**Background**

A national grain reserve stacks bags on pallets by hand at its depots. It will buy palletizing robot arms through a framework tender: four-axis, floor-mounted machines that lift bags from a conveyor and set them on pallets around them. The control cabinet is bought separately. About 300 arms a year are needed.

**Goals**

- Carry 130 kg, gripper included, at 3,210 mm from the slewing axis.
- Serve pallets on the whole circle.
- Bring the tool face to any height from 300 to 2,000 mm at radii from 1,900 to 2,700 mm.
- Slew a full load at 2.75 m through 100° in 2.5 s.
- Turn a load of 40 kg m² through 180° in 1.6 s.
- Hold the tool face level within 0.5° under a horizontal force of 1,300 N.
- Return to a taught point within ±0.5 mm.

**Constraints**

- Nothing behind the arm sweeps beyond 1,000 mm from the slewing axis; a walkway passes there.
- Mass at most 1,150 kg, the rating of the depots' floor plates.
- The plates have M20 threads at (±290, ±210) and (±210, ±290) mm.
- Existing grippers fit ISO 9409-1-125-6-M10. They need four air lines, 24 V, four valve signals and six sensor signals.
- Supply: 200 V three-phase, 6 kW average.
- Mechanical limits of the three main axes must stop a runaway at full speed and load (ISO 10218-1).
- Grain dust settles everywhere.
- Depot fitters do repairs with hand tools. Wearing parts must be ordinary trade items, because the tender scores fifteen years of spares.
- Price aim: €40,000 an arm without cabinet.

---

**What 130 kg at 3.2 m asks**

1. **Load cases.** The payload weighs 1.3 kN. I take the same force sideways and along the arm for braking. A wrist of about 43 kg hangs with it, so the forearm's end carries 173 kg.

2. **Link lengths.** The shoulder stands 340 mm ahead of the slewing axis. The lower arm is 1,000 mm long, and the wrist lies 1,900 mm along and 270 mm up from the elbow. Stretched as far as decision 3 allows, shoulder to wrist is 2,871 mm, which gives 3,211 mm of reach.

**Keeping weight out of the arm**

3. **Forearm drive at the shoulder.** A motor and reducer at the elbow would be simpler, but their 80 kg at 1.0 m add 0.8 kN m to a lower-arm axis that already needs 3.6 of its 4.4 kN m. So a 420 mm crank on the shoulder axis works the forearm through one rear link. The controller keeps crank and lower arm 38° to 152° apart, so the linkage never folds flat.

4. **Level by rods, not by a fifth drive.** A fifth motor and reducer at the wrist would weigh 17 kg, less than the rods do, but they add a drive to the price and the spares list, and the level would depend on control. Two S355 rods inside the hollow arms, joined by a bell crank at the elbow, keep the flange level with no control at all. The hollows limit the levers to 130 and 110 mm, which costs stiffness. Four eccentric pins set the level.

5. **Counterweights, not a spring.** Unbalanced, payload and wrist alone load the forearm axis with 173 kg × 1.9 m × 9.81 = 3.2 kN m. Two cast-iron weights on the crank bring the whole axis to about 2.55 kN m. A spring unit is lighter, but it wears and would need stocking for fifteen years. The weights reach 1,191 mm behind the shoulder, which is 851 mm behind the slewing axis.

**Four drives**

6. The three main axes use the same type of 4.5 kW motor, and both shoulder axes the same type of reducer. This serves the price aim and the spares list.

| Axis | Needed, N m | Drive rated / peak, N m | Reducer rating, N m |
|---|---|---|---|
| J1 waist | 1,900 (1,700 kg m², 100° in 2.5 s) | 3,100 / 7,800 | 3,136 |
| J2 lower arm | 3,600 (311 kg at 1.0 m, 112 kg at 0.5 m) | 4,400 / 11,000 | 4,900 |
| J3 crank | 2,550 | 4,400 / 11,000 | 4,900 |
| J4 flange | 196 (40 kg m², 180° in 1.6 s) | 245 / 730 | 340 |

   Each reducer's main bearings carry its axis. At the waist, payload and wrist alone tilt them with 173 kg × 3.2 m × 9.81 = 5.4 kN m. J1 and J4 use hollow reducers with a spur stage, so the motor stands beside the axis.

7. **Hinges.** The elbow turns on two 32212 tapered bearings in the fork. The wrist hangs on a pair of 7016 bearings in the nose's far cheek. Shims set the elbow's preload and the wrist's end play. At J3's peak torque the rear link carries 11,000 / (0.42 × sin 152°) = 56 kN. It acts 34 mm outside the boss on a 48 mm pin: 174 MPa, so the pins are 42CrMo4.

**Stopping a runaway**

8. **Shoulder stops.** J3 brings about 2.0 kJ to its lower stop, where 34 mm of stroke is used. That is 59 kN on average. A linear rubber buffer would peak at twice that and throw the arm back. Six cups of 6063-T6 crush at a nearly even force instead. A thin polyurethane washer on each takes slow touches.

9. **Waist stop.** A fixed lug would take its own width out of the full circle. The dog under the turning frame therefore pushes a slider, which has 84 mm of travel each way, and the waist reaches ±180°. In an overrun the slider's steel tube crushes: 90 kN × 65 mm = 5.8 kJ.

**Materials and making at 300 a year**

10. Pressure dies would not pay at this volume, and welded arms would need many fitted plates. Sand casting gives hollow arms from cheap patterns, which also serves the price aim.

- **Base, turning frame, crank, rear link, levelling post:** sand-cast ductile iron.
- **Lower arm, elbow housing, both forearm castings, wrist housing:** A356, cored, to keep moving mass down. The forearm is parted at its neck to fit the router.
- **All castings:** 1.5° draft and 3 mm of stock on cut faces. Bearing bores in line are cut in one holding where the piece allows.
- **Counterweights:** sand-cast iron, machined only where they meet the crank, its bolts and its dowels, and at two lifting threads.
- **Stop dog:** cast steel, its dowel holes reamed together with the frame.
- **Pins, shafts, caps, cups, motor adapters, tool flange:** turned from bar; bearing journals and seal tracks ground.
- **Gears:** 16MnCr5, hobbed and case-hardened.
- **Rods, levers:** 25 mm S355, laser-cut, then bored. **Flat covers:** 3 mm sheet.
- **Bought:** motors, reducers, bearings, seals, hose unions, clamps and sockets. The reducers' lengths and bolt circles are still to be settled with their supplier.

**Cables and air through the joints**

11. The harness winds once round inside the base before rising through the waist's 100 mm bore. This spreads the twist over 1.7 m. It then climbs inside the lower arm, crosses near the elbow axis and runs through a duct in the forearm. Four 12 mm hoses and the twelve gripper circuits end at the nose. One board in the base keeps the encoders' turn counts, and one in the nose serves the gripper. Lip seals, O-rings and sealed bearings are meant to keep dust out.

**Assembly and service**

1. Screw the floor into the base; fit the stop slider, its rod and the waist reducer.
2. Lower on the turning frame with its dog; add the waist tube, motor and levelling post.
3. Hang the lower arm between the cheeks; fit its reducer and motor.
4. Put the bell crank and rods in the elbow housing, lower it into the fork, and press in stub and shaft.
5. Fit the crank with its weights and drive, then the rear link.
6. Build the wrist into the forearm on a bench, slide the forearm over the upper rod, and screw it to the housing.
7. Fit the flange motor, draw in the harness, slide in the wired connector plate, and close the covers.

A crushed cup comes off with one M12 screw, reached through its buffer. The connector plate slides out to change the battery cells.

**Check against the brief**

- **130 kg at 3,210 mm:** met by calculation, 3,211 mm with the flange 555 mm above the floor; J2 needs 3.6 and J3 2.55 of their 4.4 kN m.
- **Whole circle:** met, ±180°.
- **Heights and radii:** met over the whole field. J2 uses −6° to 60° of its −26° to 110°, J3 −10° to 49° of its −17° to 117°, and crank and lower arm stay 48° to 135° apart.
- **Slew:** met by calculation, 2.0 s at rated torque.
- **Turning the load:** met by calculation, 1.4 s.
- **Level within 0.5°:** to be tested. The rods alone give 0.14° with the forearm level and about 0.4° at the ends of travel; the give of pins, bearings, levers and post must be added to that before release.
- **±0.5 mm:** to be tested.
- **Walkway:** met. The weights' outer corner sweeps 875 mm of the 1,000 mm allowed.
- **1,150 kg:** missed. The pieces add up to about 1,270 kg; crank and weights are 267 kg of that. Choosing weights over a spring is part of that. At least 120 kg must come off, first from the weights, since J3 has 4.4 − 2.55 = 1.85 kN m in hand, then from base and frame; lighter weights add to the waist's tilt. Sand castings tend to come out heavy, so the first arm must be weighed.
- **Floor plates' threads, tool flange, gripper services:** met, with 22 mm holes at (±290, ±210) and (±210, ±290) mm, six M10 on a 125 mm circle, and four hoses, 24 V, four valve and six sensor circuits.
- **200 V, 6 kW average:** voltage met; draw to be tested.
- **Runaway, J2 and J3:** missed for the waist reducer, otherwise to be tested by crushing cups. In the worst crash the waist reducer sees up to about 41 kN m of tilt against a momentary limit near 39, and link pins and rods come near yield. All are inspected afterwards. The cup behind that load must crush more softly over a longer stroke, worked out with the lighter weights to keep the tilt to 35 kN m, a tenth under the limit; it may cost some travel, but none that the field of heights and radii needs and none at full stretch, where the reach has 1 mm in hand.
- **Runaway, J1:** missed at full reach. About 2,400 kg m² at 130°/s holds 6.2 kJ against the stop's 5.8, and a cap on speed can fail with the controller. At 2.75 m it is 4.4 kJ. The crush tube, its slider and their trough must be longer, for at least 90 kN × 82 mm = 7.4 kJ, since more force would tilt J2's reducer harder sideways; that reducer, dog and lugs need a check at 90 kN. A tube 25 mm longer takes 25 mm more trough at each end, which is all that the lugs have there, so the base's box must be widened too. At 4,000 rpm the motor would turn the waist at 154°/s, so the servo stages are set to trip by themselves just above full speed, the waist's at 3,500 rpm: that is 135°/s and 6.7 kJ. What the motor still drives in until its stage trips comes on top, and must be worked out before the tube's length is fixed.
- **Dust:** to be tested.
- **Trade spares:** met for bearings, seals, hoses and buffers; missed for the spur gears; to be confirmed for the reducers. The stop cups and the waist's crush tube are our own turned parts; the buyer has still to be asked whether they count as wearing parts. So far the four spur gears are our own too; they wear, so stock gears must be sought.
- **Hand-tool repair:** missed for the pressed bearings, which need a press or a puller, until pullers are proved on them. Each depot gets screw pullers that a spanner works, with sleeves to press the new bearings in, both to be tried on every pressed bearing of the first arm. The elbow's shaft and stub have an M16 thread in their outer ends, since plain ends would give a puller no hold.
- **€40,000:** not costed; prices for drives, castings and machining must be added up before release. Shared drives, sand castings and plain weights serve it.

Two more weak spots remain. One air hose passes 0.6 mm from the cable tray's edge and needs an edge strip, for which the hose must first be led further off. The base, elbow housing and forearm may show small shrink spots, which the first pours must settle.

The model below has none of the changes that are still to be worked out. The softer cup, the longer crush tube, the 120 kg and the stock gears, which set the motors' places in the castings, hold up its release, as do the sums for level and price; the edge strip and the pullers can follow, and the trips are set in the cabinet before the first run.

design.py (build123d, millimetres) builds the pieces and their assembly, and ends with product, the parts list, where each made piece names the folder of its shop programs. Its other words: bodies: what moves as one, the first standing still; joins: how the copies of a body hold; joints: a tree, each at 0 in the pose drawn; stops: copies that meet at the end of a range; loops: pins that close a linkage; couples: gears, screws, belts and cables; followers: pushed along until they touch; order: each copy with the way it comes from, and how far; show: about six seconds of the product at work; stands: false if it is held, hung or bolted down; mounted: what a wall, door or bench holds; pushed: stays until it is moved on; carries: the load of its use; yearly: how many are made in a year; spec: the ratings, loads, sizes and flows of such a product; drives: what moves each axis; tools: tool points with their payload; harnesses: wires and cables with their ends, holds and runs, cut to length; tolerances: datums, sizes and fits that matter, by piece. Part 1 of 4:

FILE: design.py
"""Four-axis palletizing robot: 130 kg payload, 3210 mm reach.

The waist, the lower arm, the crank and the flange are driven. The crank works the forearm through the rear link;
two rods inside the arms keep the flange level. +x is the robot's rear, -y the side of the lower arm's motor.
"""
import functools
import math
from bisect import bisect
from itertools import accumulate
from typing import NamedTuple

from build123d import *


UP, DOWN, REAR, FRONT, FAR, NEAR = (0, 0, 1), (0, 0, -1), (1, 0, 0), (-1, 0, 0), (0, 1, 0), (0, -1, 0)
CENTRE = [(0, 0)]
PITCH = {3: 0.5, 4: 0.7, 5: 0.8, 6: 1, 8: 1.25, 10: 1.5, 12: 1.75, 16: 2, 20: 2.5}
TAP_DRILL = {3: 2.5, 4: 3.3, 5: 4.2, 6: 5, 8: 6.8, 10: 8.5, 12: 10.2, 16: 14, 20: 17.5}
CLEAR = {3: 3.4, 4: 4.5, 5: 5.5, 6: 6.6, 8: 9, 10: 11, 12: 13.5, 16: 17.5, 20: 22}
HEAD = {3: 5.5, 4: 7, 5: 8.5, 6: 10, 8: 13, 10: 16, 12: 18, 16: 24, 20: 30}
KEY_SIZE = {3: 2.5, 4: 3, 5: 4, 6: 5, 8: 6, 10: 8, 12: 10, 16: 14, 20: 17}


class Seat(NamedTuple):
    """A round machined face or bore, which rises from its floor. Inside `free` the casting is open; `lead` is the chamfer of a fitting bore."""
    floor: Plane
    d: float
    height: float
    free: float = 0
    lead: float = 0


class Holes(NamedTuple):
    """Like holes into a face: "plain", "flat" bottomed, "ream", "tap" (blind), "tap through" or "fine" (through, pitch 1). The cut begins `above` the face."""
    face: Plane
    spots: list
    d: float
    depth: float
    kind: str = "plain"
    above: float = 0


class Rims(NamedTuple):
    """Like edges of a cut face that a hand meets, broken at 45 degrees. `shape` is a diameter or a belt; `hand` is 1 round metal, -1 round a hollow."""
    face: Plane
    spots: list
    shape: float | list
    hand: int = 1


class Gear(NamedTuple):
    module: float
    teeth: int
    width: float
    backlash: float = 0.12


class Motor(NamedTuple):
    square: float
    flange: float
    spigot: float
    circle: float
    bolt: int
    shaft: float
    shaft_length: float
    key: float
    key_top: float
    end_screw: int
    frame: float
    brake: float
    encoder: float
    encoder_d: float
    cord: float


def polar(radius, angle, about=(0, 0)):
    return about[0] + radius * math.cos(math.radians(angle)), about[1] + radius * math.sin(math.radians(angle))


def circle_of(count, d, start=0.0):
    return [polar(d / 2, start + 360 * k / count) for k in range(count)]


def corners(width, height):
    return [(sx * width / 2, sy * height / 2) for sx in (-1, 1) for sy in (-1, 1)]


def facing(way, x=0.0, y=0.0, z=0.0):
    """A plane through a point that looks one of the six ways."""
    return Plane((x, y, z), x_dir=FAR if way[0] else REAR, z_dir=way)


def side(way, y, at=(0, 0)):
    """A plane square to the arm's hinges, through the point (x, z)."""
    return facing(way, at[0], y, at[1])


def slanted(angle, y, at):
    """A plane through the point (x, z) that looks along the arm's plane, `angle` above the rear."""
    x, z = polar(1, angle)
    return Plane((at[0], y, at[1]), x_dir=FAR, z_dir=(x, 0, z))


def swung(circles, angle, about=(0, 0), hand=1):
    """Circles turned by `angle` and moved to `about`; hand -1 mirrors them first."""
    return [(*polar(hand * y, angle + 90, polar(x, angle, about)), r) for x, y, r in circles][::hand]


def narrowed(circles, height):
    """A cast belt, `height` from its widest."""
    return [(x, y, r - height * math.tan(math.radians(DRAFT))) for x, y, r in circles]


def sunk(face, spots, size, grip, above, room=3):
    """Clearance holes whose screw heads bear on a spot face or counterbore at `face`, `room` larger than they are."""
    return [Holes(face, spots, HEAD[size] + room, 0, "flat", above), Holes(face, spots, CLEAR[size], grip + 1)]


def ring_recess(face, d, cord, free):
    """Room for an O-ring round a spigot, d across, where it enters `face`."""
    return Seat(face.offset(-SQUEEZED * cord), d + 2 * GROOVE * cord, SQUEEZED * cord, free)


def sealed_bore(face, d, depth, cord, free):
    return [ring_recess(face, d, cord, free), Seat(face.offset(-depth), d, depth - SQUEEZED * cord, free, 0.5)]


# ---- Axes and links
SHOULDER = (-340, 850)
LOWER_ARM, LEAN = 1000, 15
FOREARM, RISE = 1900, 270
CRANK, CRANK_ANGLE = 420, -2
LOWER_LEVER, LOWER_LEVER_ANGLE, UPPER_LEVER, UPPER_LEVER_ANGLE = 130, 207, 110, 132  # levelling levers, as long as the hollow arms allow
FLANGE_DROP = 295
ARM_RANGE, CRANK_RANGE, OVERRUN = (LEAN - 41, LEAN + 95), (-17, 117), 0.8  # the buffers are met OVERRUN beyond each end
FOLDED, STRETCHED = 37, 153  # the angles from crank to lower arm at which their buffers are met
ELBOW = polar(LOWER_ARM, 90 - LEAN, SHOULDER)
WRIST = (ELBOW[0] - FOREARM, ELBOW[1] + RISE)
CRANK_PIN = polar(CRANK, CRANK_ANGLE)
LOWER_PIN, UPPER_PIN = polar(LOWER_LEVER, LOWER_LEVER_ANGLE), polar(UPPER_LEVER, UPPER_LEVER_ANGLE)
STOCK, DRAFT = 3, 1.5  # of all castings
BREAK = 0.4  # chamfer on the cut edges that a hand meets
DIAMOND = (7, 14)  # a pin beside a spigot or a round dowel is relieved to this rhombus, so that their distance may stray
PLAY, PRESS = 0.04, 0.03  # a spigot is so much under size; a shank or a bearing cup in a casting is so much tight
GRIP, TIGHT = 0.01, 0.02  # bearing fits: a k5 journal is so much over size, an N7 eye so much under
EASE, LOOSE = 0.1, 0.2  # further room in the large milled seats of the waist; a turned spigot in a milled bore is so much under size
SQUEEZED, GROOVE = 0.8, 1.35  # depth and width of a face O-ring's recess, in cords

# Profiles are corners (diameter, z), outlines corners (x, y); a third number is a chamfer, or a radius if negative.
# Belts run anticlockwise round circles (x, y, radius); a negative radius is a hollow.

# ---- Motors
ARM_MOTOR = Motor(176, 18, 114.3, 200, 12, 35, 79, 10, 20.5, 12, 120, 48, 42, 112, 2)
WRIST_MOTOR = Motor(100, 10, 95, 115, 8, 19, 55, 6, 12, 6, 130, 44, 44, 86, 1.5)
SPIGOT_HEIGHT, SHAFT_COLLAR, SOCKET_HEIGHT = 4, 5, 16

# ---- Base
FOOT, FOOT_CORNER, FOOT_TOP, BASE_PARTING = 648, 130, 36, 14
ANCHORS, ANCHOR_SPOT = corners(580, 420) + corners(420, 580), 44
FOOT_DOWELS = [(-258, -258), (258, 258)]
BASE_SEAT, BASE_TOP, BASE_CEILING, BASE_MOUTH = 315, 320, 284, 576
BASE_CONE = [(0, 20), (632, 20), (632, 34), (598, 50, -40), (538, 170, -400), (494, 275, -100), (491, 304, -10), (380, 304, -6), (372, BASE_TOP + STOCK), (0, BASE_TOP + STOCK)]
BASE_ROOM = [(0, -20), (BASE_MOUTH + 2, -20), (BASE_MOUTH - 4, 46, -40), (511, 168, -400), (462, BASE_CEILING, -25), (310, BASE_CEILING, -10), (276, BASE_CEILING - 13, -10), (196, BASE_CEILING - 13, -10), (130, BASE_CEILING + 12, -8), (130, 340), (0, 340)]
BOX_END, BOX_WIDTH, BOX_TOP, BOX_WALL, BOX_LIP = 460, 340, 215, 13, 26
BOX_MIDDLE = (BASE_PARTING + BOX_TOP) / 2
FLOOR_D, FLOOR_SEAT, FLOOR_SCREWS = 566, 14, circle_of(4, 540, 45)  # a sheet closes the foot, and the trunk's coil glides on it
LUG_ANGLE, LUG_TOP = 138, 226
CONE_HOLE, RIM_FITTINGS, RIM_FITTING_Z = facing(NEAR, 0, -269, 180), (-128, -122), 326  # threads for the user's earth strap and for a zone switch's cam
WAIST_ZERO, ZERO_PIN = polar(312, -29), 10  # each axis is zeroed, as drawn, by a pin in reamed holes of its two links
# The dog carries a slider along, so that the waist passes 180 degrees each way. In an overrun it crushes the slider's tube against a lug: 90 kN over 65 mm, 5.8 kJ.
STOP_AXIS, STOP_FLOOR, STOP_TOP, STOP_HALF = (322, 244), 216, 264, 142
STOP_TROUGH, STOP_LUGS = (282, 391), (314, 405)
STOP_ROD_AT, STOP_ROD_D, STOP_ROD_HALF = (STOP_AXIS[0] + 44, STOP_AXIS[1]), 16, 165
STOP_ROD = [(0, -STOP_ROD_HALF), (STOP_ROD_D - EASE, -STOP_ROD_HALF, 1), (STOP_ROD_D - EASE, STOP_ROD_HALF, 1), (0, STOP_ROD_HALF)]
ANVIL, ANVIL_AT, ANVIL_THICK, ANVIL_RECESS = (88, 55.4), (14, 0), 15, 5
CRUSH_D, CRUSH_HALF = 48, 48
CRUSH_TUBE = [(41.5, -CRUSH_HALF), (CRUSH_D + 2 * PRESS, -CRUSH_HALF, 1), (CRUSH_D + 2 * PRESS, CRUSH_HALF, 1), (41.5, CRUSH_HALF)]
SLIDER_HALF = CRUSH_HALF - ANVIL_RECESS + ANVIL_THICK
STOP_TRAVEL = STOP_HALF - SLIDER_HALF
DOG_RADIUS, DOG_FOOT, DOG_GRIP, DOG_STEM, DOG_LENGTH = 318, 26, 19, (54, 46), 79
DOG_SCREWS, DOG_DOWELS = ([polar(DOG_RADIUS, 180 + s * spread) for s in (-1, 1)] for spread in (12.5, 18.5))
PANEL = facing(REAR, BOX_END, 0, BOX_MIDDLE)  # the connector plate and all on it
PANEL_SIZE, PANEL_THICK = (326, 194), 6
PANEL_SCREWS = corners(304, 172) + [(0, -86), (0, 86)]
POWER_SOCKET, SIGNAL_SOCKET, USER_SOCKET = (-118, 26), (-40, 26), (-120, -56)
HOOD_CUTOUT, HOOD_SCREWS, HOOD_LEVERS = (35, 86), corners(32, 103), 57  # heavy-duty housing of size 16B, and its width over the locking levers
HOOD_INSERT, SOCKET_TAIL, UNION_TAIL, LOCK_NUT = 19, 10, 18, 4
AIR_INLETS = [(36 + 31 * k, -52) for k in range(4)]
ENCODER_BOARD, ENCODER_BOARD_AT, ENCODER_BOARD_HOLES = (130, 96), (68, 22), corners(120, 86)
CELL_HOLDERS, CELL_PEGS = [(0, 0), (0, -24)], [(-2.75, -6), (-49.25, 6)]
BOARD_THICK, STANDOFF, LONG_STANDOFF = 1.6, 8, 12
TRAY_LENGTH, TRAY_WIDTH, TRAY_LEG, TRAY_THICK, TRAY_AT = 290, 90, 42, 6, (-25, -69)
TRAY_SCREWS, TRAY_CLAMP, TRAY_CLAMP_ANGLE = [(-28, 32), (28, 32)], 250, -50
EARTH_STUD, EARTH_WASHER, EARTH_NUT, EARTH_LUG = (-86, -58), 0.7, 5.2, 1
TRUNK_CLAMP, TRUNK_BORE, TRUNK_SCREWS = (30, 71, 58), 42, [(0, -26), (0, 26)]
TRUNK_SCREW_SEAT, CLAMP_BORE, CLAMP_HEIGHT, CLAMP_THREAD = 53, 34, 45, 18

# ---- Waist drive
WAIST_CARRIER, WAIST_HOLLOW, WAIST_PILOT, WAIST_FLANGE = 320, 140, 370, 440
WAIST_FACE, WAIST_TOP, WAIST_GEAR_Z = 425, 440, 462
WAIST_BOLTS, WAIST_DOWEL, WAIST_RINGS = circle_of(9, 240), [(-120, 0)], (200, 274)
WAIST_SCREWS = [polar(205, -55 + 290 * k / 13) for k in range(14)]
WAIST_GEAR, WAIST_PINION, WAIST_RATIO = Gear(3, 96, 30), Gear(3, 22, 34), 35.6
WAIST_GEAR_BORE, WAIST_GEAR_SCREWS = 130, circle_of(6, 158)
WAIST_MOTOR = facing(UP, 0, -WAIST_GEAR.module * (WAIST_GEAR.teeth + WAIST_PINION.teeth) / 2, 545)
WAIST_PINION_LENGTH, WAIST_PINION_HUB, PINION_POCKET = 80, 56, 92
DOME_TOP, TUBE_D, TUBE_SCREWS = 520, 110, circle_of(4, 132, 45)
RING_CORD, BOLT_WASHER = 2, (17, 24.5, 0, 2.5)
TUBE_LENGTH, TUBE_BORE = 215, 100
WAIST_TUBE = [(TUBE_BORE, -TUBE_LENGTH, 0.5), (TUBE_D - 6, -TUBE_LENGTH), (TUBE_D - PLAY, 8 - TUBE_LENGTH), (TUBE_D - PLAY, 0), (148, 0, 0.5), (148, 8, 1), (TUBE_BORE, 8, -6)]  # lead-in and hard, ground track after DIN 3760

# ---- Turning frame
RIM_BOTTOM, FLOOR_TOP, DECK_TOP, DECK_EDGE, FRAME_WALL = 312, 460, 632, -275, 14
RIM = [(0, RIM_BOTTOM - STOCK), (690, RIM_BOTTOM - STOCK), (690, 342, -10), (600, 356, -40), (540, 400), (0, 400)]
SKIRT_ROOM = [(0, 290), (590, 290), (584, 330, -20), (528, 362, -40), (522, WAIST_FACE + 12, -10), (460, WAIST_FACE + 12, -6), (446, WAIST_FACE - STOCK), (WAIST_PILOT - 2 * STOCK, WAIST_FACE - STOCK),
              (WAIST_PILOT - 2 * STOCK, WAIST_TOP + 3), (312, WAIST_TOP + 3, -5), (308, 505, -8), (140, 505), (138, 499), (104, 499), (104, 540), (0, 540)]
DOME = [(0, 450), (380, 450), (380, FLOOR_TOP - 1), (344, FLOOR_TOP + 4, -8), (338, DOME_TOP - 1, -14), (166, DOME_TOP - 1), (156, DOME_TOP + STOCK), (0, DOME_TOP + STOCK)]
NECK = [(345, -304, 298, -296, 296, 2, 0), (400, -290, 284, -284, 284, 2.1, 0), (470, -300, 274, -292, 292, 2.3, 0), (550, -346, 205, -306, 306, 2.5, 0), (DECK_TOP + 8, -420, 100, -314, 314, 2.8, 0)]
CHEEK_RADIUS, CHEEK_INSIDE, CHEEK_OUTSIDE, WELL_HALF = 196, 205, 290, 268
FLANK = [(*SHOULDER, 186), (-520, 300, -330), (-105, 385, 45), (130, 385, 45), (130, 505, 45), (105, 600, -45), (-20, 612, 45)]
FLANK_HOLLOWS = {NEAR: (-98, 714, -55), FAR: (60, 870, -210)}  # the far flank sweeps up to its cheek, to take the crank's blow
FLANK_PAD, FLANK_PAD_END, FLANK_PAD_FOOT = 22, -112, 540  # the near flank is thickened inward, to take the lower arm's
CHEEK = [(244, CHEEK_INSIDE), (2 * CHEEK_RADIUS, CHEEK_INSIDE, -6), (2 * CHEEK_RADIUS - 5, CHEEK_OUTSIDE - 3, -18), (348, CHEEK_OUTSIDE + STOCK), (244, CHEEK_OUTSIDE + STOCK)]
FRONT_WINDOW, FRONT_WINDOW_AT, FRONT_WINDOW_SLANT = (196, 70), (10, 398), 10
CABLE_PORT, CABLE_PORT_D = (-222, 596), 70
GEAR_COVER, GEAR_COVER_AT, GEAR_COVER_FACE = (262, 138), (12, 462), 298
GEAR_WINDOW, GEAR_WINDOW_AT, SEALING_CAP = 62, (0, 482), 8  # the waist's mesh is checked through it
GEAR_COVER_SCREWS, COVER_THICK = corners(238, 114), 3
# Six stops stand on cast seats and are struck end on. Each is a thin buffer on an aluminium cup: the buffer takes a slow touch, and in a runaway the cup's wall is crushed. The cup is then replaced.
ARM_CUP, CRANK_CUP, LONG_CUP = (40, 47), (42, 47), (38, 68)  # across and high; they take 1.7 kJ in 18 mm, 2.7 kJ in 20 and 2.5 kJ in 42
CUP_BORE, CUP_FLOOR, CUP_LIP_D, CUP_LIP, CUP_THREAD = 32, 6, 54, 5, 23
BUFFER_D, BUFFER_THICK, BUFFER_PROUD = 50, 4, 3
BUFFER_HEIGHT, LONG_BUFFER_HEIGHT = (height + BUFFER_PROUD for _, height in (ARM_CUP, LONG_CUP))
BUFFER_SEAT, BUFFER_RADIUS, BUFFER_FLAT = 63, 236, 100
ARM_TIPS, ARM_BUFFER_Y = (64, 122), -238  # the angles, as drawn, of the faces of the lower arm's two
ARM_LUG_ANGLE = sum(ARM_TIPS) / 2 + LEAN
CRANK_TIP, CRANK_BUFFER_Y, CRANK_REST, CRANK_REST_Y = -26, 230, (607, -115), 168  # one on the crank, and one on the frame under it
CHEEK_LUG, LUG_SEAT = [(176, 7, 8), (262, 7, 8), (262, 20, 8), (166, 72, 8)], [(206, BUFFER_HEIGHT + 2, 8), (266, BUFFER_HEIGHT + 2, 8)]
ZERO_RADIUS, ARM_ZERO, CRANK_ZERO = 183, 90, 10
ZERO_BOSS = 24  # the crank's zeroing hole starts on a flat boss behind the far cheek
POST_AT, POST_FOOT, POST_FOOT_THICK, POST_HALF = (-338, 3), (116, 124), 20, 23
POST_SCREWS, POST_DOWELS = corners(84, 92), [(0, -46), (0, 46)]
POST_CLAMP, POST_CLAMP_Y = polar(135, LOWER_LEVER_ANGLE + 90), -17
DOME_PLUGS = [(60, 100), (110, -30)]
FRAME_CLAMP = facing(UP, -125, -20, 592)
RIM_HOLES = [polar(DOG_RADIUS, a) for a in range(-40, 41, 20)]  # they hold the frame on the router

# ---- Shoulder drives, measured outward from the arm's plane
HUB_FACE, CASE_FACE, CASE_BACK, REDUCER_END, MOTOR_FACE = 160, 240, 268, 285, 318
SHOULDER_CARRIER, SHOULDER_PILOT, SHOULDER_FLANGE, SHOULDER_RATIO = 232, 280, 325, 192.75
ADAPTER_D, ADAPTER_POCKET, ADAPTER_INSIDE, HUB_RING = 334, 340, REDUCER_END + 1, 210
CHEEK_ROOM = [(0, 150), (SHOULDER_PILOT - 2 * STOCK, 150), (SHOULDER_PILOT - 2 * STOCK, CASE_FACE + STOCK), (ADAPTER_POCKET - 2 * STOCK, CASE_FACE + STOCK), (ADAPTER_POCKET - 2 * STOCK, 320), (0, 320)]
HUB_BOLTS, HUB_DOWEL, CASE_SCREWS = circle_of(12, 180), [polar(90, 15)], circle_of(16, 304, 11.25)
ADAPTER = [(ARM_MOTOR.spigot, ADAPTER_INSIDE, 1), (SHOULDER_PILOT, ADAPTER_INSIDE), (SHOULDER_PILOT, CASE_BACK, 1), (ADAPTER_D, CASE_BACK, 1), (ADAPTER_D, MOTOR_FACE, -4),
           *((ARM_MOTOR.spigot + 2 * GROOVE * ARM_MOTOR.cord, MOTOR_FACE - depth) for depth in (0, SQUEEZED * ARM_MOTOR.cord)), (ARM_MOTOR.spigot, MOTOR_FACE - SQUEEZED * ARM_MOTOR.cord, 0.5)]
ADAPTER_PLUGS, HUB_PLUG = [(-98, 0), (98, 0)], [(-30, 28)]

# ---- Lower arm: along it, front, back, near, far
ARM = [(20, -168, 154, -190, 84), (140, -192, 134, -188, 98), (270, -218, 117, -168, 110), (430, -236, 100, -143, 124), (650, -230, 82, -150, 150), (850, -184, 79, -170, 170), (960, -130, 76, -172, 172), (1040, -76, 68, -172, 172)]
ARM_BEVEL = (72, 34)
ARM_WALL, ARM_ROOM_TOP, MOUTH_TOP, HUB_INSIDE, HUB_WEB = 13, 770, 150, 99, 122
ARM_ROOT = [(0, -136, 92, -127), (130, -140, 92, -127), (200, -143, 86, -129), (300, -186, 88, -134), (560, -250, 96, -146)]  # the room in the thickened root: along it, front, back, near
ARM_ARCH = [(-HUB_INSIDE - 6, -60), (50, -60), (48, 193, -44), (-38, 193, -56), (-HUB_INSIDE - 6, 24)]  # front and back wall run out on the hub as gussets
ARM_HUB = [(0, HUB_WEB), (112, HUB_WEB, -6), (146, HUB_INSIDE, -6), (300, HUB_INSIDE, -60), (372, 124, -6), (367, 200, -5), (330, 200, -4), (324, HUB_FACE + 6 + STOCK, -8), (SHOULDER_CARRIER - 6, HUB_FACE + 6 + STOCK), (SHOULDER_CARRIER - 7, HUB_FACE + STOCK),
           (116, HUB_FACE + STOCK), (112, 145, -4), (0, 145)]
HUB_POCKET, HUB_POCKET_FLOOR = [(139, -24, 19), (139, 24, 19)], 138
FORK_HALF, CROTCH, EAR_FACE, EAR_D = 125, 668, 175, 200
FORK = [(-FORK_HALF, 1200), (-FORK_HALF, 800, -200), (-88, CROTCH, -32), (88, CROTCH, -32), (FORK_HALF, 800, -200), (FORK_HALF, 1200)]
ARM_CLAMPS, ARM_CLAMP_PAD, ARM_CLAMP_BOSS = [(-14, 606), (-14, 700)], 109, 160
CLAMP_COVER = [(9, 0), (78, 0, 0.5), (78, 13, -8), (16, 13, 0.5), (16, 4), (9, 4)]
ARM_LUG_TOP, CRANK_LUG_TOP, LUG_POCKET = 274, 263, [(228, -26, 17), (228, 26, 17)]
FOLD_FLAT, FOLD_Y, STRETCH_AT, STRETCH_Y = 75, 58, 380, 26  # two buffers on the arm's back meet a flat on the crank's pin boss and the edge of the forearm's tail
FOLD_PAD = [(-3, -24, 8), (-3, 24, 8), (-72, 22, 4), (-12, -44, 4)]  # about its seat, which stands square to the pin's path

# ---- Crank and counterweights, about the shoulder axis
CRANK_HUB = [(0, 105), (215, 105, -30), (372, 180, -12), (370, 200, -4), (SHOULDER_PILOT + 12, 200, -4), (SHOULDER_PILOT + 8, HUB_FACE + 6 + STOCK), *ARM_HUB[-5:]]
CRANK_PLATE = [(60, 0, 125), (700, -26, 112), (880, -5, 100)]
CRANK_LUG, CRANK_LUG_FLAT = [LUG_SEAT[0], (268, 34, -10), (289, 0, 11), (292, 62, 8), (200, 82, 8)], 80  # a rib outside the horn's path ties it forward
CRANK_NEAR, CRANK_PARTING, CRANK_FAR, CRANK_EYE = 142, 185, 200, polar(112, 165)
CRANK_POCKETS = [[(225, -10, 38), (285, -14, 38)], [(575, -24, 70), (700, -26, 70)]]
WEIGHT_AT, WEIGHT_PAD, WEIGHT_BOLTS = (880, -5), 184, corners(104, 88)
WING = [(790, -12, 44), (918, -128, 50), (1140, -22, 44), (1146, 44, 44), (812, 36, 44)]
WING_PARTING, WING_HALF, WING_RIM = -173, 30, 26
WEIGHT_BEAM = [(814, -56, 30), (880, -96, -28), (946, -56, 30), (858, -5, -14), (946, 46, 30), (880, 86, -28), (814, 46, 30), (756, -5, -40)]
FAR_WEIGHT, FAR_WEIGHT_THICK = [(810, -65, 45), (1020, -40, 45), (1058, 135, 45), (985, 222, 45), (740, 222, 45)], 56

# ---- Rear link and its pivots, measured toward the far side
LINK_FACE, PIN_BOSS_END, LINK_MIDDLE, LINK_EYE_HALF, LINK_HALF = 3, 78, -30, 27, 19
LINK_EYE, LINK_BEARING = 166, (50, 110, 44.4)
LINK_SHANK = [(0, 0, 36), (448, 720, -400), (0, LOWER_ARM, 78), (-448, 720, -400)]
LINK_NEAR = LINK_MIDDLE - LINK_EYE_HALF
LINK_SHOULDER = LINK_NEAR + 4 + LINK_BEARING[2]
LINK_CAP_SCREWS, NIPPLE_AT, LINK_SEAL, PIN_BORE = circle_of(6, 134), [(0, -45)], (62, 75, 10), 48
LINK_CAP = [(LINK_SEAL[1], 0), (98, 0), (98, -4), (110 - LOOSE, -4, 0.5), (110 - LOOSE, 0), (156, 0, 0.5), (156, 11, -5), (LINK_SEAL[1], 11, 1)]
LINK_PIN_LENGTH = PIN_BOSS_END - 1 - LINK_SHOULDER + LINK_BEARING[2]
LINK_PIN = [(0, -15), (LINK_SEAL[0], -15, 2), (LINK_SEAL[0], 0, 0.5), (50 + GRIP, 0), (50 + GRIP, LINK_BEARING[2] - 1), (PIN_BORE + PRESS, LINK_BEARING[2] - 0.2), (PIN_BORE + PRESS, LINK_PIN_LENGTH, 1), (0, LINK_PIN_LENGTH)]
LINK_SPACER = [(PIN_BORE + LOOSE, 0, 0.5), (64, 0, 0.5), (64, LINK_FACE - LINK_SHOULDER, 0.5), (PIN_BORE + LOOSE, LINK_FACE - LINK_SHOULDER, 0.5)]
KEEPER = [(17.5, 0, 0.5), (68, 0, 0.5), (68, 10, 1.5), (17.5, 10, 0.5)]

# ---- Elbow housing, about the elbow axis: along it, bottom, top, far, near
HUMP = [(-205, 96, 446, -160, 160, 2.4, 0), (-120, -5, 418, -121, 121, 3.6, 0), (0, -70, 362, -117, 117, 4.5, 0), (110, -66, 284, -114, 114, 4.5, 0), (200, -40, 180, -106, 106, 4, 0), (285, -6, 52, -84, 84, 3, 0)]
HUMP_WALL, HOUSING_INSIDE, HOUSING_FACE, HOUSING_BOSS = 13, 86, 120, 146
SEAM, SEAM_D, SEAM_SPIGOT, SEAM_BORE, SEAM_GRIP = -225, 378, 304, 284, 26
HOUSING_FLANGE = [(0, -STOCK), (SEAM_D, -STOCK), (SEAM_D - 4, 34, -18), (300, 52, -60), (200, 95), (0, 95)]
SEAM_SCREWS = [polar(170, 90 + a) for a in range(-117, 118, 26)]
SEAM_DOWEL, HARD_WASHER = [(0, 170)], (13, 24, 0, 2.5)
TAIL, TAIL_THICK = [(245, -2, 72), (*CRANK_PIN, 70)], 48
PIN_BOSS = 146
ACCESS_AT, ACCESS_D, ACCESS_FACE = (16, 178), 64, 121
ACCESS_SCREWS = [(56, -10), (11, 60), (-56, 0)]
ACCESS_COVER = [(*ACCESS_SCREWS[0], 14), (62, 45, -30), (*ACCESS_SCREWS[1], 14), (-38, 58, -24), (*ACCESS_SCREWS[2], 14), (-8, -6, 46)]
HOUSING_HOLES = [(-98, 278), (130, 120)]  # for the user's fittings; the first on the near side holds a cable clamp
HOUSING_CLAMP_PAD, HOUSING_CLAMP_BOSS = 101, 124
HOUSING_EYES, HOUSING_TOP, HOUSING_SLOPE = [(-50, 0), (50, 0)], 364, 30  # threads for lifting eyes, square to the back
ELBOW_BEARING, ELBOW_BEARING_AT, ELBOW_SEAL, ELBOW_BORE, ELBOW_PILOT = (60, 110, 30), 138, (80, 110, 12), 70, 45
BELL_BEARING, BELL_BEARING_Y = (60, 95, 46), -15
STUB_ROOM = 0.5  # the stub's collar seats before its nose meets the bell crank's bearing
STUB_NOSE = BELL_BEARING_Y + BELL_BEARING[2] + STUB_ROOM
# Shaft and stub are each pressed into one wall of the housing up to their collars; they shut the bell crank's bearing in, and the shaft's pilot rests in the stub
TRUNNION = [(ELBOW_BORE - 2, HOUSING_INSIDE - 4), (ELBOW_BORE + PRESS, HOUSING_INSIDE - 1), (ELBOW_BORE + PRESS, HOUSING_FACE), (ELBOW_SEAL[0], HOUSING_FACE, 0.5), (ELBOW_SEAL[0], ELBOW_BEARING_AT, 1.5),
            (60 + GRIP, ELBOW_BEARING_AT), (60 + GRIP, 167, 1), (0, 167)]
ELBOW_SHAFT = [(0, -95), (ELBOW_PILOT - TIGHT, -95, 2), (ELBOW_PILOT - TIGHT, 1 - STUB_NOSE), (60 + GRIP, 1 - STUB_NOSE, 1), (60 + GRIP, -BELL_BEARING_Y), (ELBOW_BORE - 2, -BELL_BEARING_Y, 0.5), *TRUNNION]
ELBOW_STUB = [(0, 100), (ELBOW_PILOT, 100), (ELBOW_PILOT, STUB_NOSE, 1), (ELBOW_BORE - 2, STUB_NOSE, 0.5), *TRUNNION]
SHIM = 1  # peeled at assembly: it sets the elbow's preload and takes up the wrist's end play
ELBOW_CAP = [(0, -2), (98, -2), (98, SHIM - 7), (110 - PRESS - PLAY, SHIM - 7, 1), (110 - PRESS - PLAY, 0), (190, 0, 0.5), (190, 15, -5), (0, 15)]
CAP_SCREWS = circle_of(6, 150)
SHAFT_SCREWS = [(0, -102), (0, 102)]

# ---- Levelling linkage
ROD_THICK, LEVER_THICK, ROD_BEARING, ROD_EYE, PIN_WASHER = 25, 25, (25, 47, 30), 35, (25, 39, 0, 4)
BELL_Y, WRIST_LEVER_Y, ROD_OFFSET = 4, 59, PIN_WASHER[3] + ROD_BEARING[2] / 2
LOWER_ROD_Y, UPPER_ROD_Y, UPPER_ROD_END_Y = BELL_Y + LEVER_THICK + ROD_OFFSET, BELL_Y - ROD_OFFSET, WRIST_LEVER_Y - ROD_OFFSET
# The upper rod crosses the forearm's middle at a slant, where it can be deepest; its eyes are bored parallel to the hinges
ROD_SLANT = math.degrees(math.atan2(UPPER_ROD_END_Y - UPPER_ROD_Y, FOREARM))
LOWER_EYES, UPPER_EYES = [(0, 0), (0, LOWER_ARM)], [(0, 0), (-FOREARM / math.cos(math.radians(ROD_SLANT)), RISE)]
LOWER_ROD = [(19, 0), (28, 780, -100), (1, 878, -42), (24, LOWER_ARM), (-24, LOWER_ARM), (-44, 880, -100), (-28, 720, -300), (-19, 0)]
UPPER_ROD = [(32, -10), (60, 96, -60), (-70, 258, -200), (-1000, 254, -500), (-1400, 240, -500), (-1690, 256, -300), (5 - FOREARM, RISE + 22), (-5 - FOREARM, RISE - 22), (-1690, 202, -300),
             (-1400, 172, -500), (-1000, 153, -500), (-520, 155, -200), (-310, 122, -200), (-80, 93, -20), (-33, -5)]
UPPER_ROD_WINDOWS = [(-130 - 100 * k, min(178 + 7 * k, 204)) for k in range(11)]
# Eye to eye the rods give 0.005 and 0.030 mm a kN: as drawn, 1300 N along the arm tips the flange 0.14 degrees
# Each pin's spigot is eccentric: turned by its spanner holes before the screw is tightened, the four set the flange level
PIN_SEAT, PIN_SEAT_D, PIN_THROW, PIN_JOURNAL, PIN_HEAD = 12, 22, 0.2, 24.99, PIN_WASHER[3] + ROD_BEARING[2]
PIN_SPIGOT = [(0, 0.5 - PIN_SEAT), (PIN_SEAT_D - GRIP, 0.5 - PIN_SEAT), (PIN_SEAT_D - GRIP, 1), (0, 1)]
LEVEL_PIN = [(11, 1), (PIN_JOURNAL, 1), (PIN_JOURNAL, PIN_HEAD), (34, PIN_HEAD, 0.5), (34, PIN_HEAD + 6, 1), (17, PIN_HEAD + 6, 0.5), (17, 26), (11, 26)]
BELL_CRANK = [(0, 0, 66), (*UPPER_PIN, 28), (*LOWER_PIN, 28)]
WRIST_LEVER = [(0, -2, 44), (72, 20, 20), (0, 8, 92), (*UPPER_PIN, 24), (-84, 18, 20)]

# ---- Forearm, about the wrist pivot: along it, bottom, top, far, near
TUBE_END = 1460  # the forearm is parted at the neck of its bulb to fit the router
TUBE = [(0, -122, 122, -184, 118, (2, 4), 0), (150, -122, 122, -178, 118, (2, 3.5), 0), (300, -119, 119, -150, 117, (2, 2.6), 0), (450, -114, 114, -120, 113, (2, 2.1), 0), (580, -114, 114, -113, 113, (2, 2), 0),
        (TUBE_END + STOCK, -114, 114, -113, 113, (2, 2), 0)]
TUBE_ROOM = [(135, -108, 108, -146, 106, (2, 2.8), 0), (300, -108, 108, -130, 106, (2, 2.4), 0), (450, -105, 105, -108, 104, (2, 2.1), 0), (580, -105, 105, -104, 104, (2, 2), 0), (TUBE_END - 48, -105, 105, -104, 104, (2, 2), 0)]
NOSE_INSIDE, NOSE_FACE, NOSE_D = 113, 190, 260
SCOOP = [(-200, -200), (400, -200), (362, -100, -200), (280, 20, -200), (150, NOSE_INSIDE, -60), (-200, NOSE_INSIDE)]
PADS, PAD_SIZE, PAD_ROOT, PAD_FACE, PAD_SINK, TUBE_CLAMP_PAD = [(530, 0), (1290, 0)], (165, 96, 14), 90, 115, 9, 95
DUCT_D, DUCT_WALL, DUCT_ENDS, DUCT_CLAMPS = 50, 2, (568, 1560), [(585, 0), PADS[1]]  # the harness is drawn through a duct where no hand reaches
DUCT_Y = CLAMP_HEIGHT - TUBE_CLAMP_PAD
NECK_BORE, ROD_SLOT, ROD_SLOT_Y = 166, (40, 208), -3
NECK_SCREWS = [polar(96, middle + 26 * (k - 2.5)) for middle in (0, 180) for k in range(6)]
NECK_DOWELS, NECK_D = circle_of(2, 192), 230.4
BULB_LENGTH, BULB_FLOOR = FOREARM + SEAM - TUBE_END, 190
BULB = [(0, -7 - STOCK), (SEAM_SPIGOT + 2 * STOCK, -7 - STOCK), (SEAM_SPIGOT + 2 * STOCK + 1, -STOCK), (SEAM_D, -STOCK), (SEAM_D - 5, 92, -150), (244, 186, -40), (229, BULB_LENGTH + STOCK), (0, BULB_LENGTH + STOCK)]
BULB_ROOM = [(0, -30), (SEAM_BORE, -30), (SEAM_BORE, 44, -5), (354, 50, -10), (352, 88, -60), (222, BULB_FLOOR - 8), (216, BULB_FLOOR - 2), (0, BULB_FLOOR - 2)]
BULB_EYE = 62
NOSE_BOSSES, NOSE_PLATE_Y = [(140, -58), (284, -62)], 8
NOSE_PLATE, NOSE_TAB = [(125, -78, -15), (330, -78), (330, -14), (300, -14), (280, 70, -40), (125, 70, -15)], 82
AIR_OUTLETS = [(y, z) for y in (-24, -54) for z in (-61, -31)]
CAN_AT, CAN_DEPTH, CAN_ROOM, CAN_SCREWS = (212, 2), 70, 57, circle_of(3, 126, 90)
CAN = [(142, 0, 0.5), (150, 0, 0.5), (150, CAN_DEPTH - 8, -6), (84, CAN_DEPTH - 8), (76, CAN_DEPTH), (19, CAN_DEPTH), (19, CAN_DEPTH - 4), (60, CAN_DEPTH - 4), (68, CAN_ROOM), (142, CAN_ROOM)]
CAN_ENTRY, CAN_ENTRY_HEIGHT = 16, 6.5
GRIPPER_BOARD, GRIPPER_BOARD_HOLES = (72, 72), corners(62, 62)

# ---- Wrist, about its pivot
WRIST_BEARING, WRIST_BEARING_AT = (80, 125, 44), 136
DISC_INSIDE, DISC_OUTSIDE = WRIST_LEVER_Y + LEVER_THICK, 110
WRIST_SHAFT = [(0, 70), (30 - PLAY, 70, 1), (30 - PLAY, DISC_OUTSIDE), (98, DISC_OUTSIDE, 1), (98, WRIST_BEARING_AT, 1), (80 + GRIP, WRIST_BEARING_AT), (80 + GRIP, 179, 1), (0, 179)]
WRIST_SHAFT_SCREWS, LEVER_DOWELS, END_PLATE_SCREWS = circle_of(6, 58), [(-70, 22), (70, 22)], circle_of(3, 50, 30)
END_PLATE = [(0, 180), (96, 180, 0.5), (96, 189, 1), (0, 189)]
NOSE_COVER = [(0, 199), (113, 199), (113, 180 + SHIM), (125 - LOOSE, 180 + SHIM, 1), (125 - LOOSE, NOSE_FACE), (252, NOSE_FACE, 0.5), (252, 212, -12), (0, 212)]
NOSE_COVER_SCREWS = circle_of(6, 190, 30)
NOSE_POCKETS = circle_of(6, 190)
WRIST_BOTTOM, WRIST_TOP, WRIST_REDUCER_TOP, WRIST_OUTPUT, WRIST_GEAR_Z = -245, -140, -202, -271, -186
WRIST_POT = [(0, WRIST_BOTTOM - STOCK), (222, WRIST_BOTTOM - STOCK), (238, -216, -30), (238, -196), (233, -194), (232, WRIST_TOP - 4, -16), (60, WRIST_TOP + STOCK), (0, WRIST_TOP + STOCK)]
WRIST_ROOM = [(0, -270), (154, -270), (154, WRIST_REDUCER_TOP + 2), (126, WRIST_REDUCER_TOP + 2, -4), (122, -160, -5), (0, -160)]
WRIST_BRACKET = [(0, 0, 122), (-45, -165, 25), (45, -165, 25)]
POT_SOLE, DISC_RIM_END = 223.5, -100  # the pot's faced underside across, and the height down to which the disc's edge is broken
WRIST_RIB, WRIST_RIB_X, WRIST_RIB_THICK = [(15, -150), (90, -150), (90, -26), (62, -26, -18), (58, -105, -40)], 72, 24
WRIST_CARRIER, WRIST_HOLLOW, WRIST_PILOT, WRIST_FLANGE, WRIST_FLANGE_THICK = 124, 50, 160, 196, 17
WRIST_GEAR, WRIST_PINION, WRIST_RATIO = Gear(2, 54, 16), Gear(2, 26, 20), 31
WRIST_GEAR_BORE, WRIST_GEAR_SCREWS = 50, circle_of(4, 68, 45)
WRIST_PINION_LENGTH, WRIST_PINION_HUB = 67, 36
FLANGE_MOTOR = facing(UP, 0, -WRIST_GEAR.module * (WRIST_GEAR.teeth + WRIST_PINION.teeth) / 2, -116)
WRIST_CASE_SCREWS = circle_of(12, 179, 15)
WRIST_TUBE_D = 38
WRIST_TUBE = [(32, -131, 0.5), (WRIST_TUBE_D - 3, -131), (WRIST_TUBE_D, -127), (WRIST_TUBE_D, -22), (40.08, -20), (40.08, 0), (48, 0, 0.5), (48, 5, 0.5), (32, 5, -3)]  # lead-in and track after DIN 3760
# Tool face after ISO 9409-1-125-6-M10: 160 h8 across, 80 H7 recess, six M10 and one 10 H7 on a 125 circle
TOOL_FLANGE = [(80, 0, 1), (160, 0, 1), (160, 28, 1), (WRIST_CARRIER, 28, 0.5), (WRIST_CARRIER, 24), (80, 24, 0.5)]
TOOL_DOWEL, TOOL_SCREWS = circle_of(1, 125), circle_of(6, 125, 30)
FLANGE_BOLTS, FLANGE_DOWEL = circle_of(6, 104, 15), [polar(50, 165)]
FLANGE_ZERO, WRIST_ZERO = 12, -205  # heights of two holes toward the front, which the two pins of the zeroing block enter


# ---- Shapes that the pieces share

def section(x, y0, y1, z0, z1, n, mid, slope, side):
    """The outline across X at x: y0 to y1 wide at height mid, z0 to z1 high. n: 2 an ellipse, 3 full, 6 nearly square; (above, below) if they differ. Both halves lean in from mid by slope, the draft."""
    y, half, edges = (y0 + y1) / 2, (y1 - y0) / 2, []
    for high, power in zip((z1 - mid, z0 - mid), n if isinstance(n, tuple) else (n, n)):
        if abs(high) < 1e-6:
            edges.append(Edge.make_line((x, y1, mid), (x, y0, mid)))
            continue
        lean = min(slope * abs(high), 0.6 * half)
        turns = [k * math.pi / 400 for k in range(401)]
        rise = [abs(math.sin(t)) ** (2 / power) if 0 < k < 400 else 0 for k, t in enumerate(turns)]
        fine = [Vector(x, y + (half - lean * r) * math.copysign(abs(math.cos(t)) ** (2 / power), math.cos(t)), mid + high * r) for t, r in zip(turns, rise)]
        run = [0, *accumulate((b - a).length for a, b in zip(fine, fine[1:]))]
        spots = [(bisect(run, s := run[-1] * k / 12) - 1, s) for k in range(1, 12)]
        points = [fine[0], *(fine[i] + (fine[i + 1] - fine[i]) * ((s - run[i]) / (run[i + 1] - run[i])) for i, s in spots), fine[-1]]
        ways = [Vector(0, -lean, way * high).normalized() * (run[-1] / 12) for way in (1, -1)]
        edges.append(Edge.make_spline(points, ways, parameters=list(range(13)), scale=False))
    return Wire([edges[side < 0], Edge.make_line((x, y0, mid), (x, y1, mid))] if side else edges)


def even(rows):
    """Rows at even steps, on curves that pass through the given ones and never overshoot them: a loft through uneven sections bulges."""
    flat = [(*r[:5], *(r[5] if isinstance(r[5], tuple) else (r[5], r[5])), r[6]) for r in rows]
    steps = [math.hypot(b[0] - a[0], max(abs(v - u) for u, v in zip(a[1:5], b[1:5]))) for a, b in zip(flat, flat[1:])]
    rates = [[(v - u) / h for u, v in zip(a, b)] for a, b, h in zip(flat, flat[1:], steps)]
    slopes = [rates[0], *([2 * p * q / (p + q) if p * q > 0 else 0 for p, q in zip(a, b)] for a, b in zip(rates, rates[1:])), rates[-1]]
    out, count = [], min(max(round(sum(steps) / 50), 12), 30)
    for i in range(count):
        s, k = i * sum(steps) / (count - 1), 0
        while k < len(steps) - 1 and s > steps[k]:
            s, k = s - steps[k], k + 1
        t, h = s / steps[k], steps[k]
        r = [(1 + 2 * t) * (1 - t) ** 2 * a + t * (1 - t) ** 2 * h * p + t * t * (3 - 2 * t) * b + t * t * (t - 1) * h * q for a, b, p, q in zip(flat[k], flat[k + 1], slopes[k], slopes[k + 1])]
        out.append((*r[:5], (r[5], r[6]), r[7]))
    return out


def lofted(rows, at, wall, shape):
    """A smooth solid along the plane's x through rows (x, y0, y1, z0, z1, n, mid); with wall, the room inside it."""
    def slope(k, i):
        a, b = rows[max(k - 1, 0)], rows[min(k + 1, len(rows) - 1)]
        return (b[i] - a[i]) / (b[0] - a[0])
    inside = [(r[0], *(r[i] + wall * math.hypot(1, slope(k, i)) * (1 if i % 2 else -1) for i in range(1, 5)), *r[5:]) for k, r in enumerate(rows)]
    return Solid.make_loft([at * shape(*r) for r in even(inside)])


def body(rows, at, wall=0.0):
    return lofted(rows, at, wall, lambda *row: section(*row, math.tan(math.radians(DRAFT + 0.5)), 0))


def outline(points):
    """A face through corners, chamfered or rounded where they say so."""
    spots, path = [Vector(*p[:2]) for p in points], []
    for k, (point, here) in enumerate(zip(points, spots)):
        a, b = ((spots[j % len(spots)] - here).normalized() for j in (k - 1, k + 1))
        if len(point) == 2:
            path.append([here])
        elif point[2] > 0:
            path.append([here + a * point[2], here + b * point[2]])
        else:
            radius, half = -point[2], math.radians(a.get_angle(b)) / 2
            path.append([here + a * (radius / math.tan(half)), here + (a + b).normalized() * (radius / math.sin(half) - radius), here + b * (radius / math.tan(half))])
    return closed(path)


def belt(circles, grow=0.0):
    """The face inside a belt that runs round circles."""
    wheels = [(Vector(x, y), r + grow) for x, y, r in circles]
    leaves = [math.degrees(math.atan2((b - a).Y, (b - a).X) - math.acos((ra - rb) / (b - a).length)) for (a, ra), (b, rb) in zip(wheels, wheels[1:] + wheels[:1])]
    path = []
    for k, (centre, r) in enumerate(wheels):
        wrap = (leaves[k] - leaves[k - 1]) % math.copysign(360, r)
        path.append([centre + Vector(*polar(r, leaves[k - 1] + wrap * f)) for f in (0, 0.5, 1)])
    return closed(path)


def closed(path):
    edges = []
    for corner, following in zip(path, path[1:] + path[:1]):
        if len(corner) > 1:
            edges.append(Edge.make_line(*corner) if len(corner) == 2 else Edge.make_three_point_arc(*corner))
        edges.append(Edge.make_line(corner[-1], following[0]))
    face = Face(Wire(edges))
    return face if face.normal_at().Z > 0 else closed([corner[::-1] for corner in path[::-1]])


def oblong(width, height, radius, at=(0, 0)):
    """The belt of a rectangle with round corners."""
    return [(at[0] + sx * (width / 2 - radius), at[1] + sy * (height / 2 - radius), radius) for sx, sy in ((1, -1), (1, 1), (-1, 1), (-1, -1))]


def half_section(profile):
    return outline([(p[0] / 2, *p[1:]) for p in profile])


def turned(profile, at=Plane.XY):
    with BuildPart() as round_piece:
        revolve(Plane.XZ * half_section(profile), Axis.Z)
    return at * round_piece.solid()


def sleeve(bore, outside, z0, z1):
    return [(bore, z0), (outside, z0), (outside, z1), (bore, z1)]


def boss(d, z0, z1, edge=3):
    """The profile of a cast boss, d across at its top z1."""
    return [(0, z0), (d + 2 * (z1 - z0) * math.tan(math.radians(DRAFT)), z0), (d, z1, -edge), (0, z1)]


def prism(face, at, start, end):
    return Solid.extrude(at.offset(start) * face, at.z_dir * (end - start))


def slab(circles, at, start, end, edge=0.0):
    """A cast plate that narrows by the draft from start to end, where its edge is rounded."""
    with BuildPart() as plate:
        loft([at.offset(start) * belt(circles), at.offset(end) * belt(circles, -abs(end - start) * math.tan(math.radians(DRAFT)))], ruled=True)
        if edge:
            fillet(plate.faces().filter_by(GeomType.PLANE).sort_by(Axis(at.origin, at.z_dir * (end - start)))[-1].edges(), edge)
    return plate.solid()


def cheek(circles, y0, y1, edge=0.0):
    """A slab drawn in x and z, from y0 to y1."""
    return slab(circles, Plane.XZ, -y0, -y1, edge)


def drill_depth(holes):
    """How deep the drill cuts its full diameter."""
    return holes.depth + (3 * PITCH[holes.d] if holes.kind.startswith("tap") else 2 * (holes.kind == "ream"))


def places(holes, lift=0.0):
    return [Location(holes.face) * Pos(x, y, lift) for x, y in holes.spots]


def rim_outline(rims, clear):
    """The face inside a line that runs `clear` of the edge, on the side away from the metal."""
    return belt(rims.shape, rims.hand * clear) if isinstance(rims.shape, list) else Face(Wire.make_circle(rims.shape / 2 + rims.hand * clear))

def edge_break(rims):
    bevel = Solid.make_loft([Pos(0, 0, z) * rim_outline(rims, -BREAK - z).outer_wire() for z in (-2 * BREAK, BREAK)], ruled=True)
    return bevel if rims.hand < 0 else prism(rim_outline(rims, 3 * BREAK), Plane.XY, -2 * BREAK, BREAK) - bevel


def cuts(features):
    """The metal that seats, holes and broken edges take away."""
    solids = []
    for f in features:
        if isinstance(f, Rims):
            solids += [place * edge_break(f) for place in places(f)]
            continue
        if isinstance(f, Seat):
            mouth = [(f.d, f.height - f.lead), (f.d + 2 * f.lead + 1, f.height + 0.5), (0, f.height + 0.5)] if f.lead else [(f.d, f.height), (0, f.height)]
            solids.append(turned([(0, 0), (f.d, 0), *mouth], f.floor))
            continue
        deep, core = drill_depth(f), TAP_DRILL[f.d] if f.kind.startswith("tap") else round(f.d - 0.5, 1) if f.kind == "ream" else f.d
        full = f.depth + (2 * PITCH[f.d] if f.kind == "tap through" else 0)
        step = [(core, -full), (f.d, -full)] if core < f.d else []
        hole = turned([(0, -deep - 0.3 * core * (f.kind != "flat")), (core, -deep), *step, (f.d, f.above), (0, f.above)])
        solids += [place * hole for place in places(f)]
    return solids


def toothed(gear):
    """The outline of an involute spur gear, 20 degrees, with a tooth on +x."""
    pitch = gear.module * gear.teeth / 2
    base, tip, root = pitch * math.cos(math.radians(20)), pitch + gear.module, pitch - 1.25 * gear.module

    def involute(r):
        return math.sqrt(r * r - base * base) / base - math.acos(base / r)
    low = max(base, root)
    flank = [(r, math.degrees((math.pi * gear.module / 2 - gear.backlash) / (2 * pitch) + involute(pitch) - involute(r))) for r in (low, (low + tip) / 2, tip)]
    path = []
    for k in range(gear.teeth):
        middle = 360 * k / gear.teeth
        feet = [[[Vector(*polar(root, middle + s * flank[0][1]))]] * (root < base) for s in (-1, 1)]
        path += [*feet[0], [Vector(*polar(r, middle - a)) for r, a in flank], [Vector(*polar(r, middle + a)) for r, a in flank[::-1]], *feet[1]]
    return closed(path)


def round_piece(profile, holes=()):
    with BuildPart() as piece:
        with BuildSketch(Plane.XZ):
            add(half_section(profile))
        revolve(axis=Axis.Z)
        if holes:
            add(cuts(holes), mode=Mode.SUBTRACT)
    return piece.part


def machined(casting, seats, holes, *flats):
    with BuildPart() as piece:
        add(casting)
        for cut in [*flats, *cuts(seats)]:
            add(cut, mode=Mode.SUBTRACT)
        add(cuts(holes), mode=Mode.SUBTRACT)
    return piece.part


def block(x0, x1, y0, y1, z0, z1):
    return Solid.make_box(x1 - x0, y1 - y0, z1 - z0, Plane((x0, y0, z0)))


# ---- Base

BASE_TOP_SEATS = [Seat(facing(UP, z=BASE_TOP), 384, 4, 310), Seat(facing(UP, z=BASE_SEAT), WAIST_CARRIER + EASE, BASE_TOP - BASE_SEAT, 126, 1)]
BASE_UNDERSIDE = [Seat(facing(DOWN), 864, 4, 570)]
BASE_THREADS, BASE_DOWEL_HOLE = Holes(facing(UP, z=BASE_SEAT), WAIST_BOLTS, 16, 29, "tap"), Holes(facing(UP, z=BASE_SEAT), WAIST_DOWEL, 10, 12, "ream")
BASE_HOLDS = Holes(facing(UP, z=BASE_SEAT), circle_of(9, 170, 20), 8, 45)  # for screws that hold it on the router
ANCHOR_HOLES = Holes(facing(UP, z=FOOT_TOP - 1), ANCHORS, 22, FOOT_TOP)
STOP_ROD_HOLES = [Holes(side(way, way[1] * BOX_WIDTH / 2, STOP_ROD_AT), CENTRE, STOP_ROD_D, BOX_WIDTH / 2 - STOP_HALF + 1, "ream") for way in (NEAR, FAR)]
STOP_THREAD = Holes(facing(UP, STOP_ROD_AT[0], STOP_HALF + 12, STOP_TOP), CENTRE, 10, STOP_TOP - STOP_ROD_AT[1] - STOP_ROD_D / 4, "tap through")
PANEL_THREADS, FLOOR_THREADS = Holes(PANEL, PANEL_SCREWS, 6, 12, "tap"), Holes(facing(DOWN, z=FLOOR_SEAT), FLOOR_SCREWS, 6, 12, "tap")
BASE_HOLES = [BASE_THREADS, BASE_DOWEL_HOLE, ANCHOR_HOLES._replace(d=ANCHOR_SPOT, depth=0, kind="flat", above=6), ANCHOR_HOLES, Holes(facing(UP, z=FOOT_TOP), FOOT_DOWELS, 20, FOOT_TOP + 1, "ream"),
              *STOP_ROD_HOLES, STOP_THREAD, PANEL_THREADS, FLOOR_THREADS, Holes(facing(UP, z=LUG_TOP), [WAIST_ZERO], ZERO_PIN, 14, "ream"), Holes(CONE_HOLE, CENTRE, 10, 18, "tap through")]


def across(span, half, radius):
    """The belt of a rectangle over a span of x, `half` to each side."""
    return oblong(span[1] - span[0], 2 * half, radius, (sum(span) / 2, 0))


TROUGH = across(STOP_TROUGH, STOP_HALF, 10)
SOLE_RIMS = [Rims(facing(DOWN), CENTRE, narrowed(oblong(FOOT, FOOT, FOOT_CORNER), BASE_PARTING)), Rims(facing(DOWN), CENTRE, BASE_MOUTH, -1)]
TROUGH_RIM, ANCHOR_RIMS = Rims(facing(UP, z=STOP_TOP), CENTRE, TROUGH, -1), Rims(facing(UP, z=FOOT_TOP), ANCHORS, ANCHOR_SPOT, -1)


@functools.cache
def base_casting():
    with BuildPart() as base:
        add(slab(oblong(FOOT, FOOT, FOOT_CORNER), Plane.XY, BASE_PARTING, FOOT_TOP, 6))
        add(slab(oblong(FOOT, FOOT, FOOT_CORNER), Plane.XY, BASE_PARTING, -STOCK))
        add(turned(BASE_CONE))
        add(slab(oblong(400, BOX_WIDTH + 6, 25, (BOX_END - 150, 0)), Plane.XY, BASE_PARTING, BOX_TOP, 10))
        split(bisect_by=PANEL, keep=Keep.BOTTOM)
        add(slab(across(STOP_LUGS, BOX_WIDTH / 2 - 3, 6), Plane.XY, BOX_TOP - 12, STOP_TOP, 3))
        add(slab(across((STOP_TROUGH[0], STOP_TROUGH[1] - 2), STOP_HALF - 2, 12), Plane.XY, STOP_TOP + 1, STOP_FLOOR + STOCK), mode=Mode.SUBTRACT)
        add(slab(across((STOP_TROUGH[0] + 4, STOP_AXIS[0] + 10), STOP_HALF - 5, 10), Plane.XY, BOX_TOP - 5, STOP_FLOOR + STOCK))
        add(turned(boss(26, BOX_TOP - 12, LUG_TOP), facing(UP, *WAIST_ZERO)))
        add(slab([(*polar(240, LUG_ANGLE), 42), (*polar(288, LUG_ANGLE), 32)], Plane.XY, FOOT_TOP - 5, LUG_TOP, 6))
        add(turned(BASE_ROOM), mode=Mode.SUBTRACT)
        add([slab([(x, y, 14), (1.08 * x, 1.08 * y, 20)], Plane.XY, FLOOR_SEAT, FOOT_TOP - 1, 4) for x, y in FLOOR_SCREWS])
        for wall, start, end in ((BOX_WALL, -330, -18), (BOX_LIP, -30, 5)):
            add(prism(belt(oblong(BOX_WIDTH - 2 * wall, BOX_TOP - BASE_PARTING - 2 * wall, 10)), PANEL, start, end), mode=Mode.SUBTRACT)
        add(slab(across((STOP_TROUGH[0] - 20, STOP_LUGS[1]), BOX_WIDTH / 2 - 6, 6), Plane.XY, BOX_TOP - 8, BOX_TOP - 25, 4))
        add(turned(sleeve(0, WAIST_CARRIER - 2 * STOCK, BASE_SEAT + STOCK, 340)), mode=Mode.SUBTRACT)
    return base.part


def make_base():
    return machined(base_casting(), BASE_UNDERSIDE + BASE_TOP_SEATS, [*BASE_HOLES, BASE_HOLDS, *SOLE_RIMS, TROUGH_RIM, ANCHOR_RIMS], prism(belt(TROUGH), Plane.XY, STOP_FLOOR, STOP_TOP + 1))


DOG_FACE = Seat(facing(UP, 10 - DOG_RADIUS), 270, 4)
# Both dowels take the blow, so both are round: their holes are reamed under size through the dog while it is screwed to its frame, and the two stay a pair
DOG_HOLES = [*sunk(facing(DOWN, z=-DOG_GRIP), DOG_SCREWS, 16, DOG_GRIP, 12), Holes(facing(DOWN, z=-DOG_FOOT), DOG_DOWELS, 16 - TIGHT, DOG_FOOT + 1, "ream")]


@functools.cache
def dog_casting():
    foot = [(*DOG_DOWELS[0], 25), (0, 0, DOG_RADIUS + 24), (*DOG_DOWELS[1], 25), (0, 0, 30 - DOG_RADIUS)]
    with BuildPart() as dog:
        add(slab(foot, Plane.XY, STOCK, -DOG_FOOT, 3))
        loft([Plane.XY.offset(z) * belt(oblong(width, length, 14, (4 - DOG_RADIUS, 0))) for z, width, length in ((1 - DOG_FOOT, 42, 124), (-33, 40, 76))])
        add(slab(oblong(*DOG_STEM, 6, (2 - DOG_RADIUS, 0)), Plane.XY, STOCK, -DOG_LENGTH, 3))
    return dog.part


def make_stop_dog():
    return machined(dog_casting(), [DOG_FACE], DOG_HOLES)


# ---- Turning frame

def buffer_thread(seat):
    return Holes(seat, CENTRE, 12, CUP_THREAD, "tap")


def buffer_flat(seat, length=BUFFER_FLAT):
    """What the side of an end mill takes off a drafted seat."""
    slot = belt([(way * (length / 2 - 10), 10, 10) for way in (-1, 1)])
    return prism(slot, Plane(seat.origin, x_dir=seat.y_dir, z_dir=FAR), *(math.copysign(1, seat.origin.Y) * y for y in (-BUFFER_SEAT / 2 - 0.5, BUFFER_SEAT / 2 + 12)))


POST_FACE = facing(UP, *POST_AT, DECK_TOP + 3)
GEAR_COVER_PLANE = side(NEAR, -GEAR_COVER_FACE, GEAR_COVER_AT)
FRAME_UNDERSIDE = [Seat(facing(DOWN, z=RIM_BOTTOM), 750, 4, 580), Seat(facing(DOWN, z=WAIST_FACE), 454, 4, 360), Seat(facing(DOWN, z=WAIST_TOP + 1), WAIST_PILOT + EASE, WAIST_TOP + 1 - WAIST_FACE, WAIST_PILOT - 2 * STOCK, 1)]
FRAME_TOP_SEATS = [Seat(POST_FACE, 176, 4), Seat(facing(UP, z=DOME_TOP), 166, 4, 100), *sealed_bore(facing(UP, z=DOME_TOP), TUBE_D + EASE, 23, RING_CORD, TUBE_D - 2 * STOCK),
                   *sealed_bore(WAIST_MOTOR, ARM_MOTOR.spigot, 6, ARM_MOTOR.cord, PINION_POCKET)]
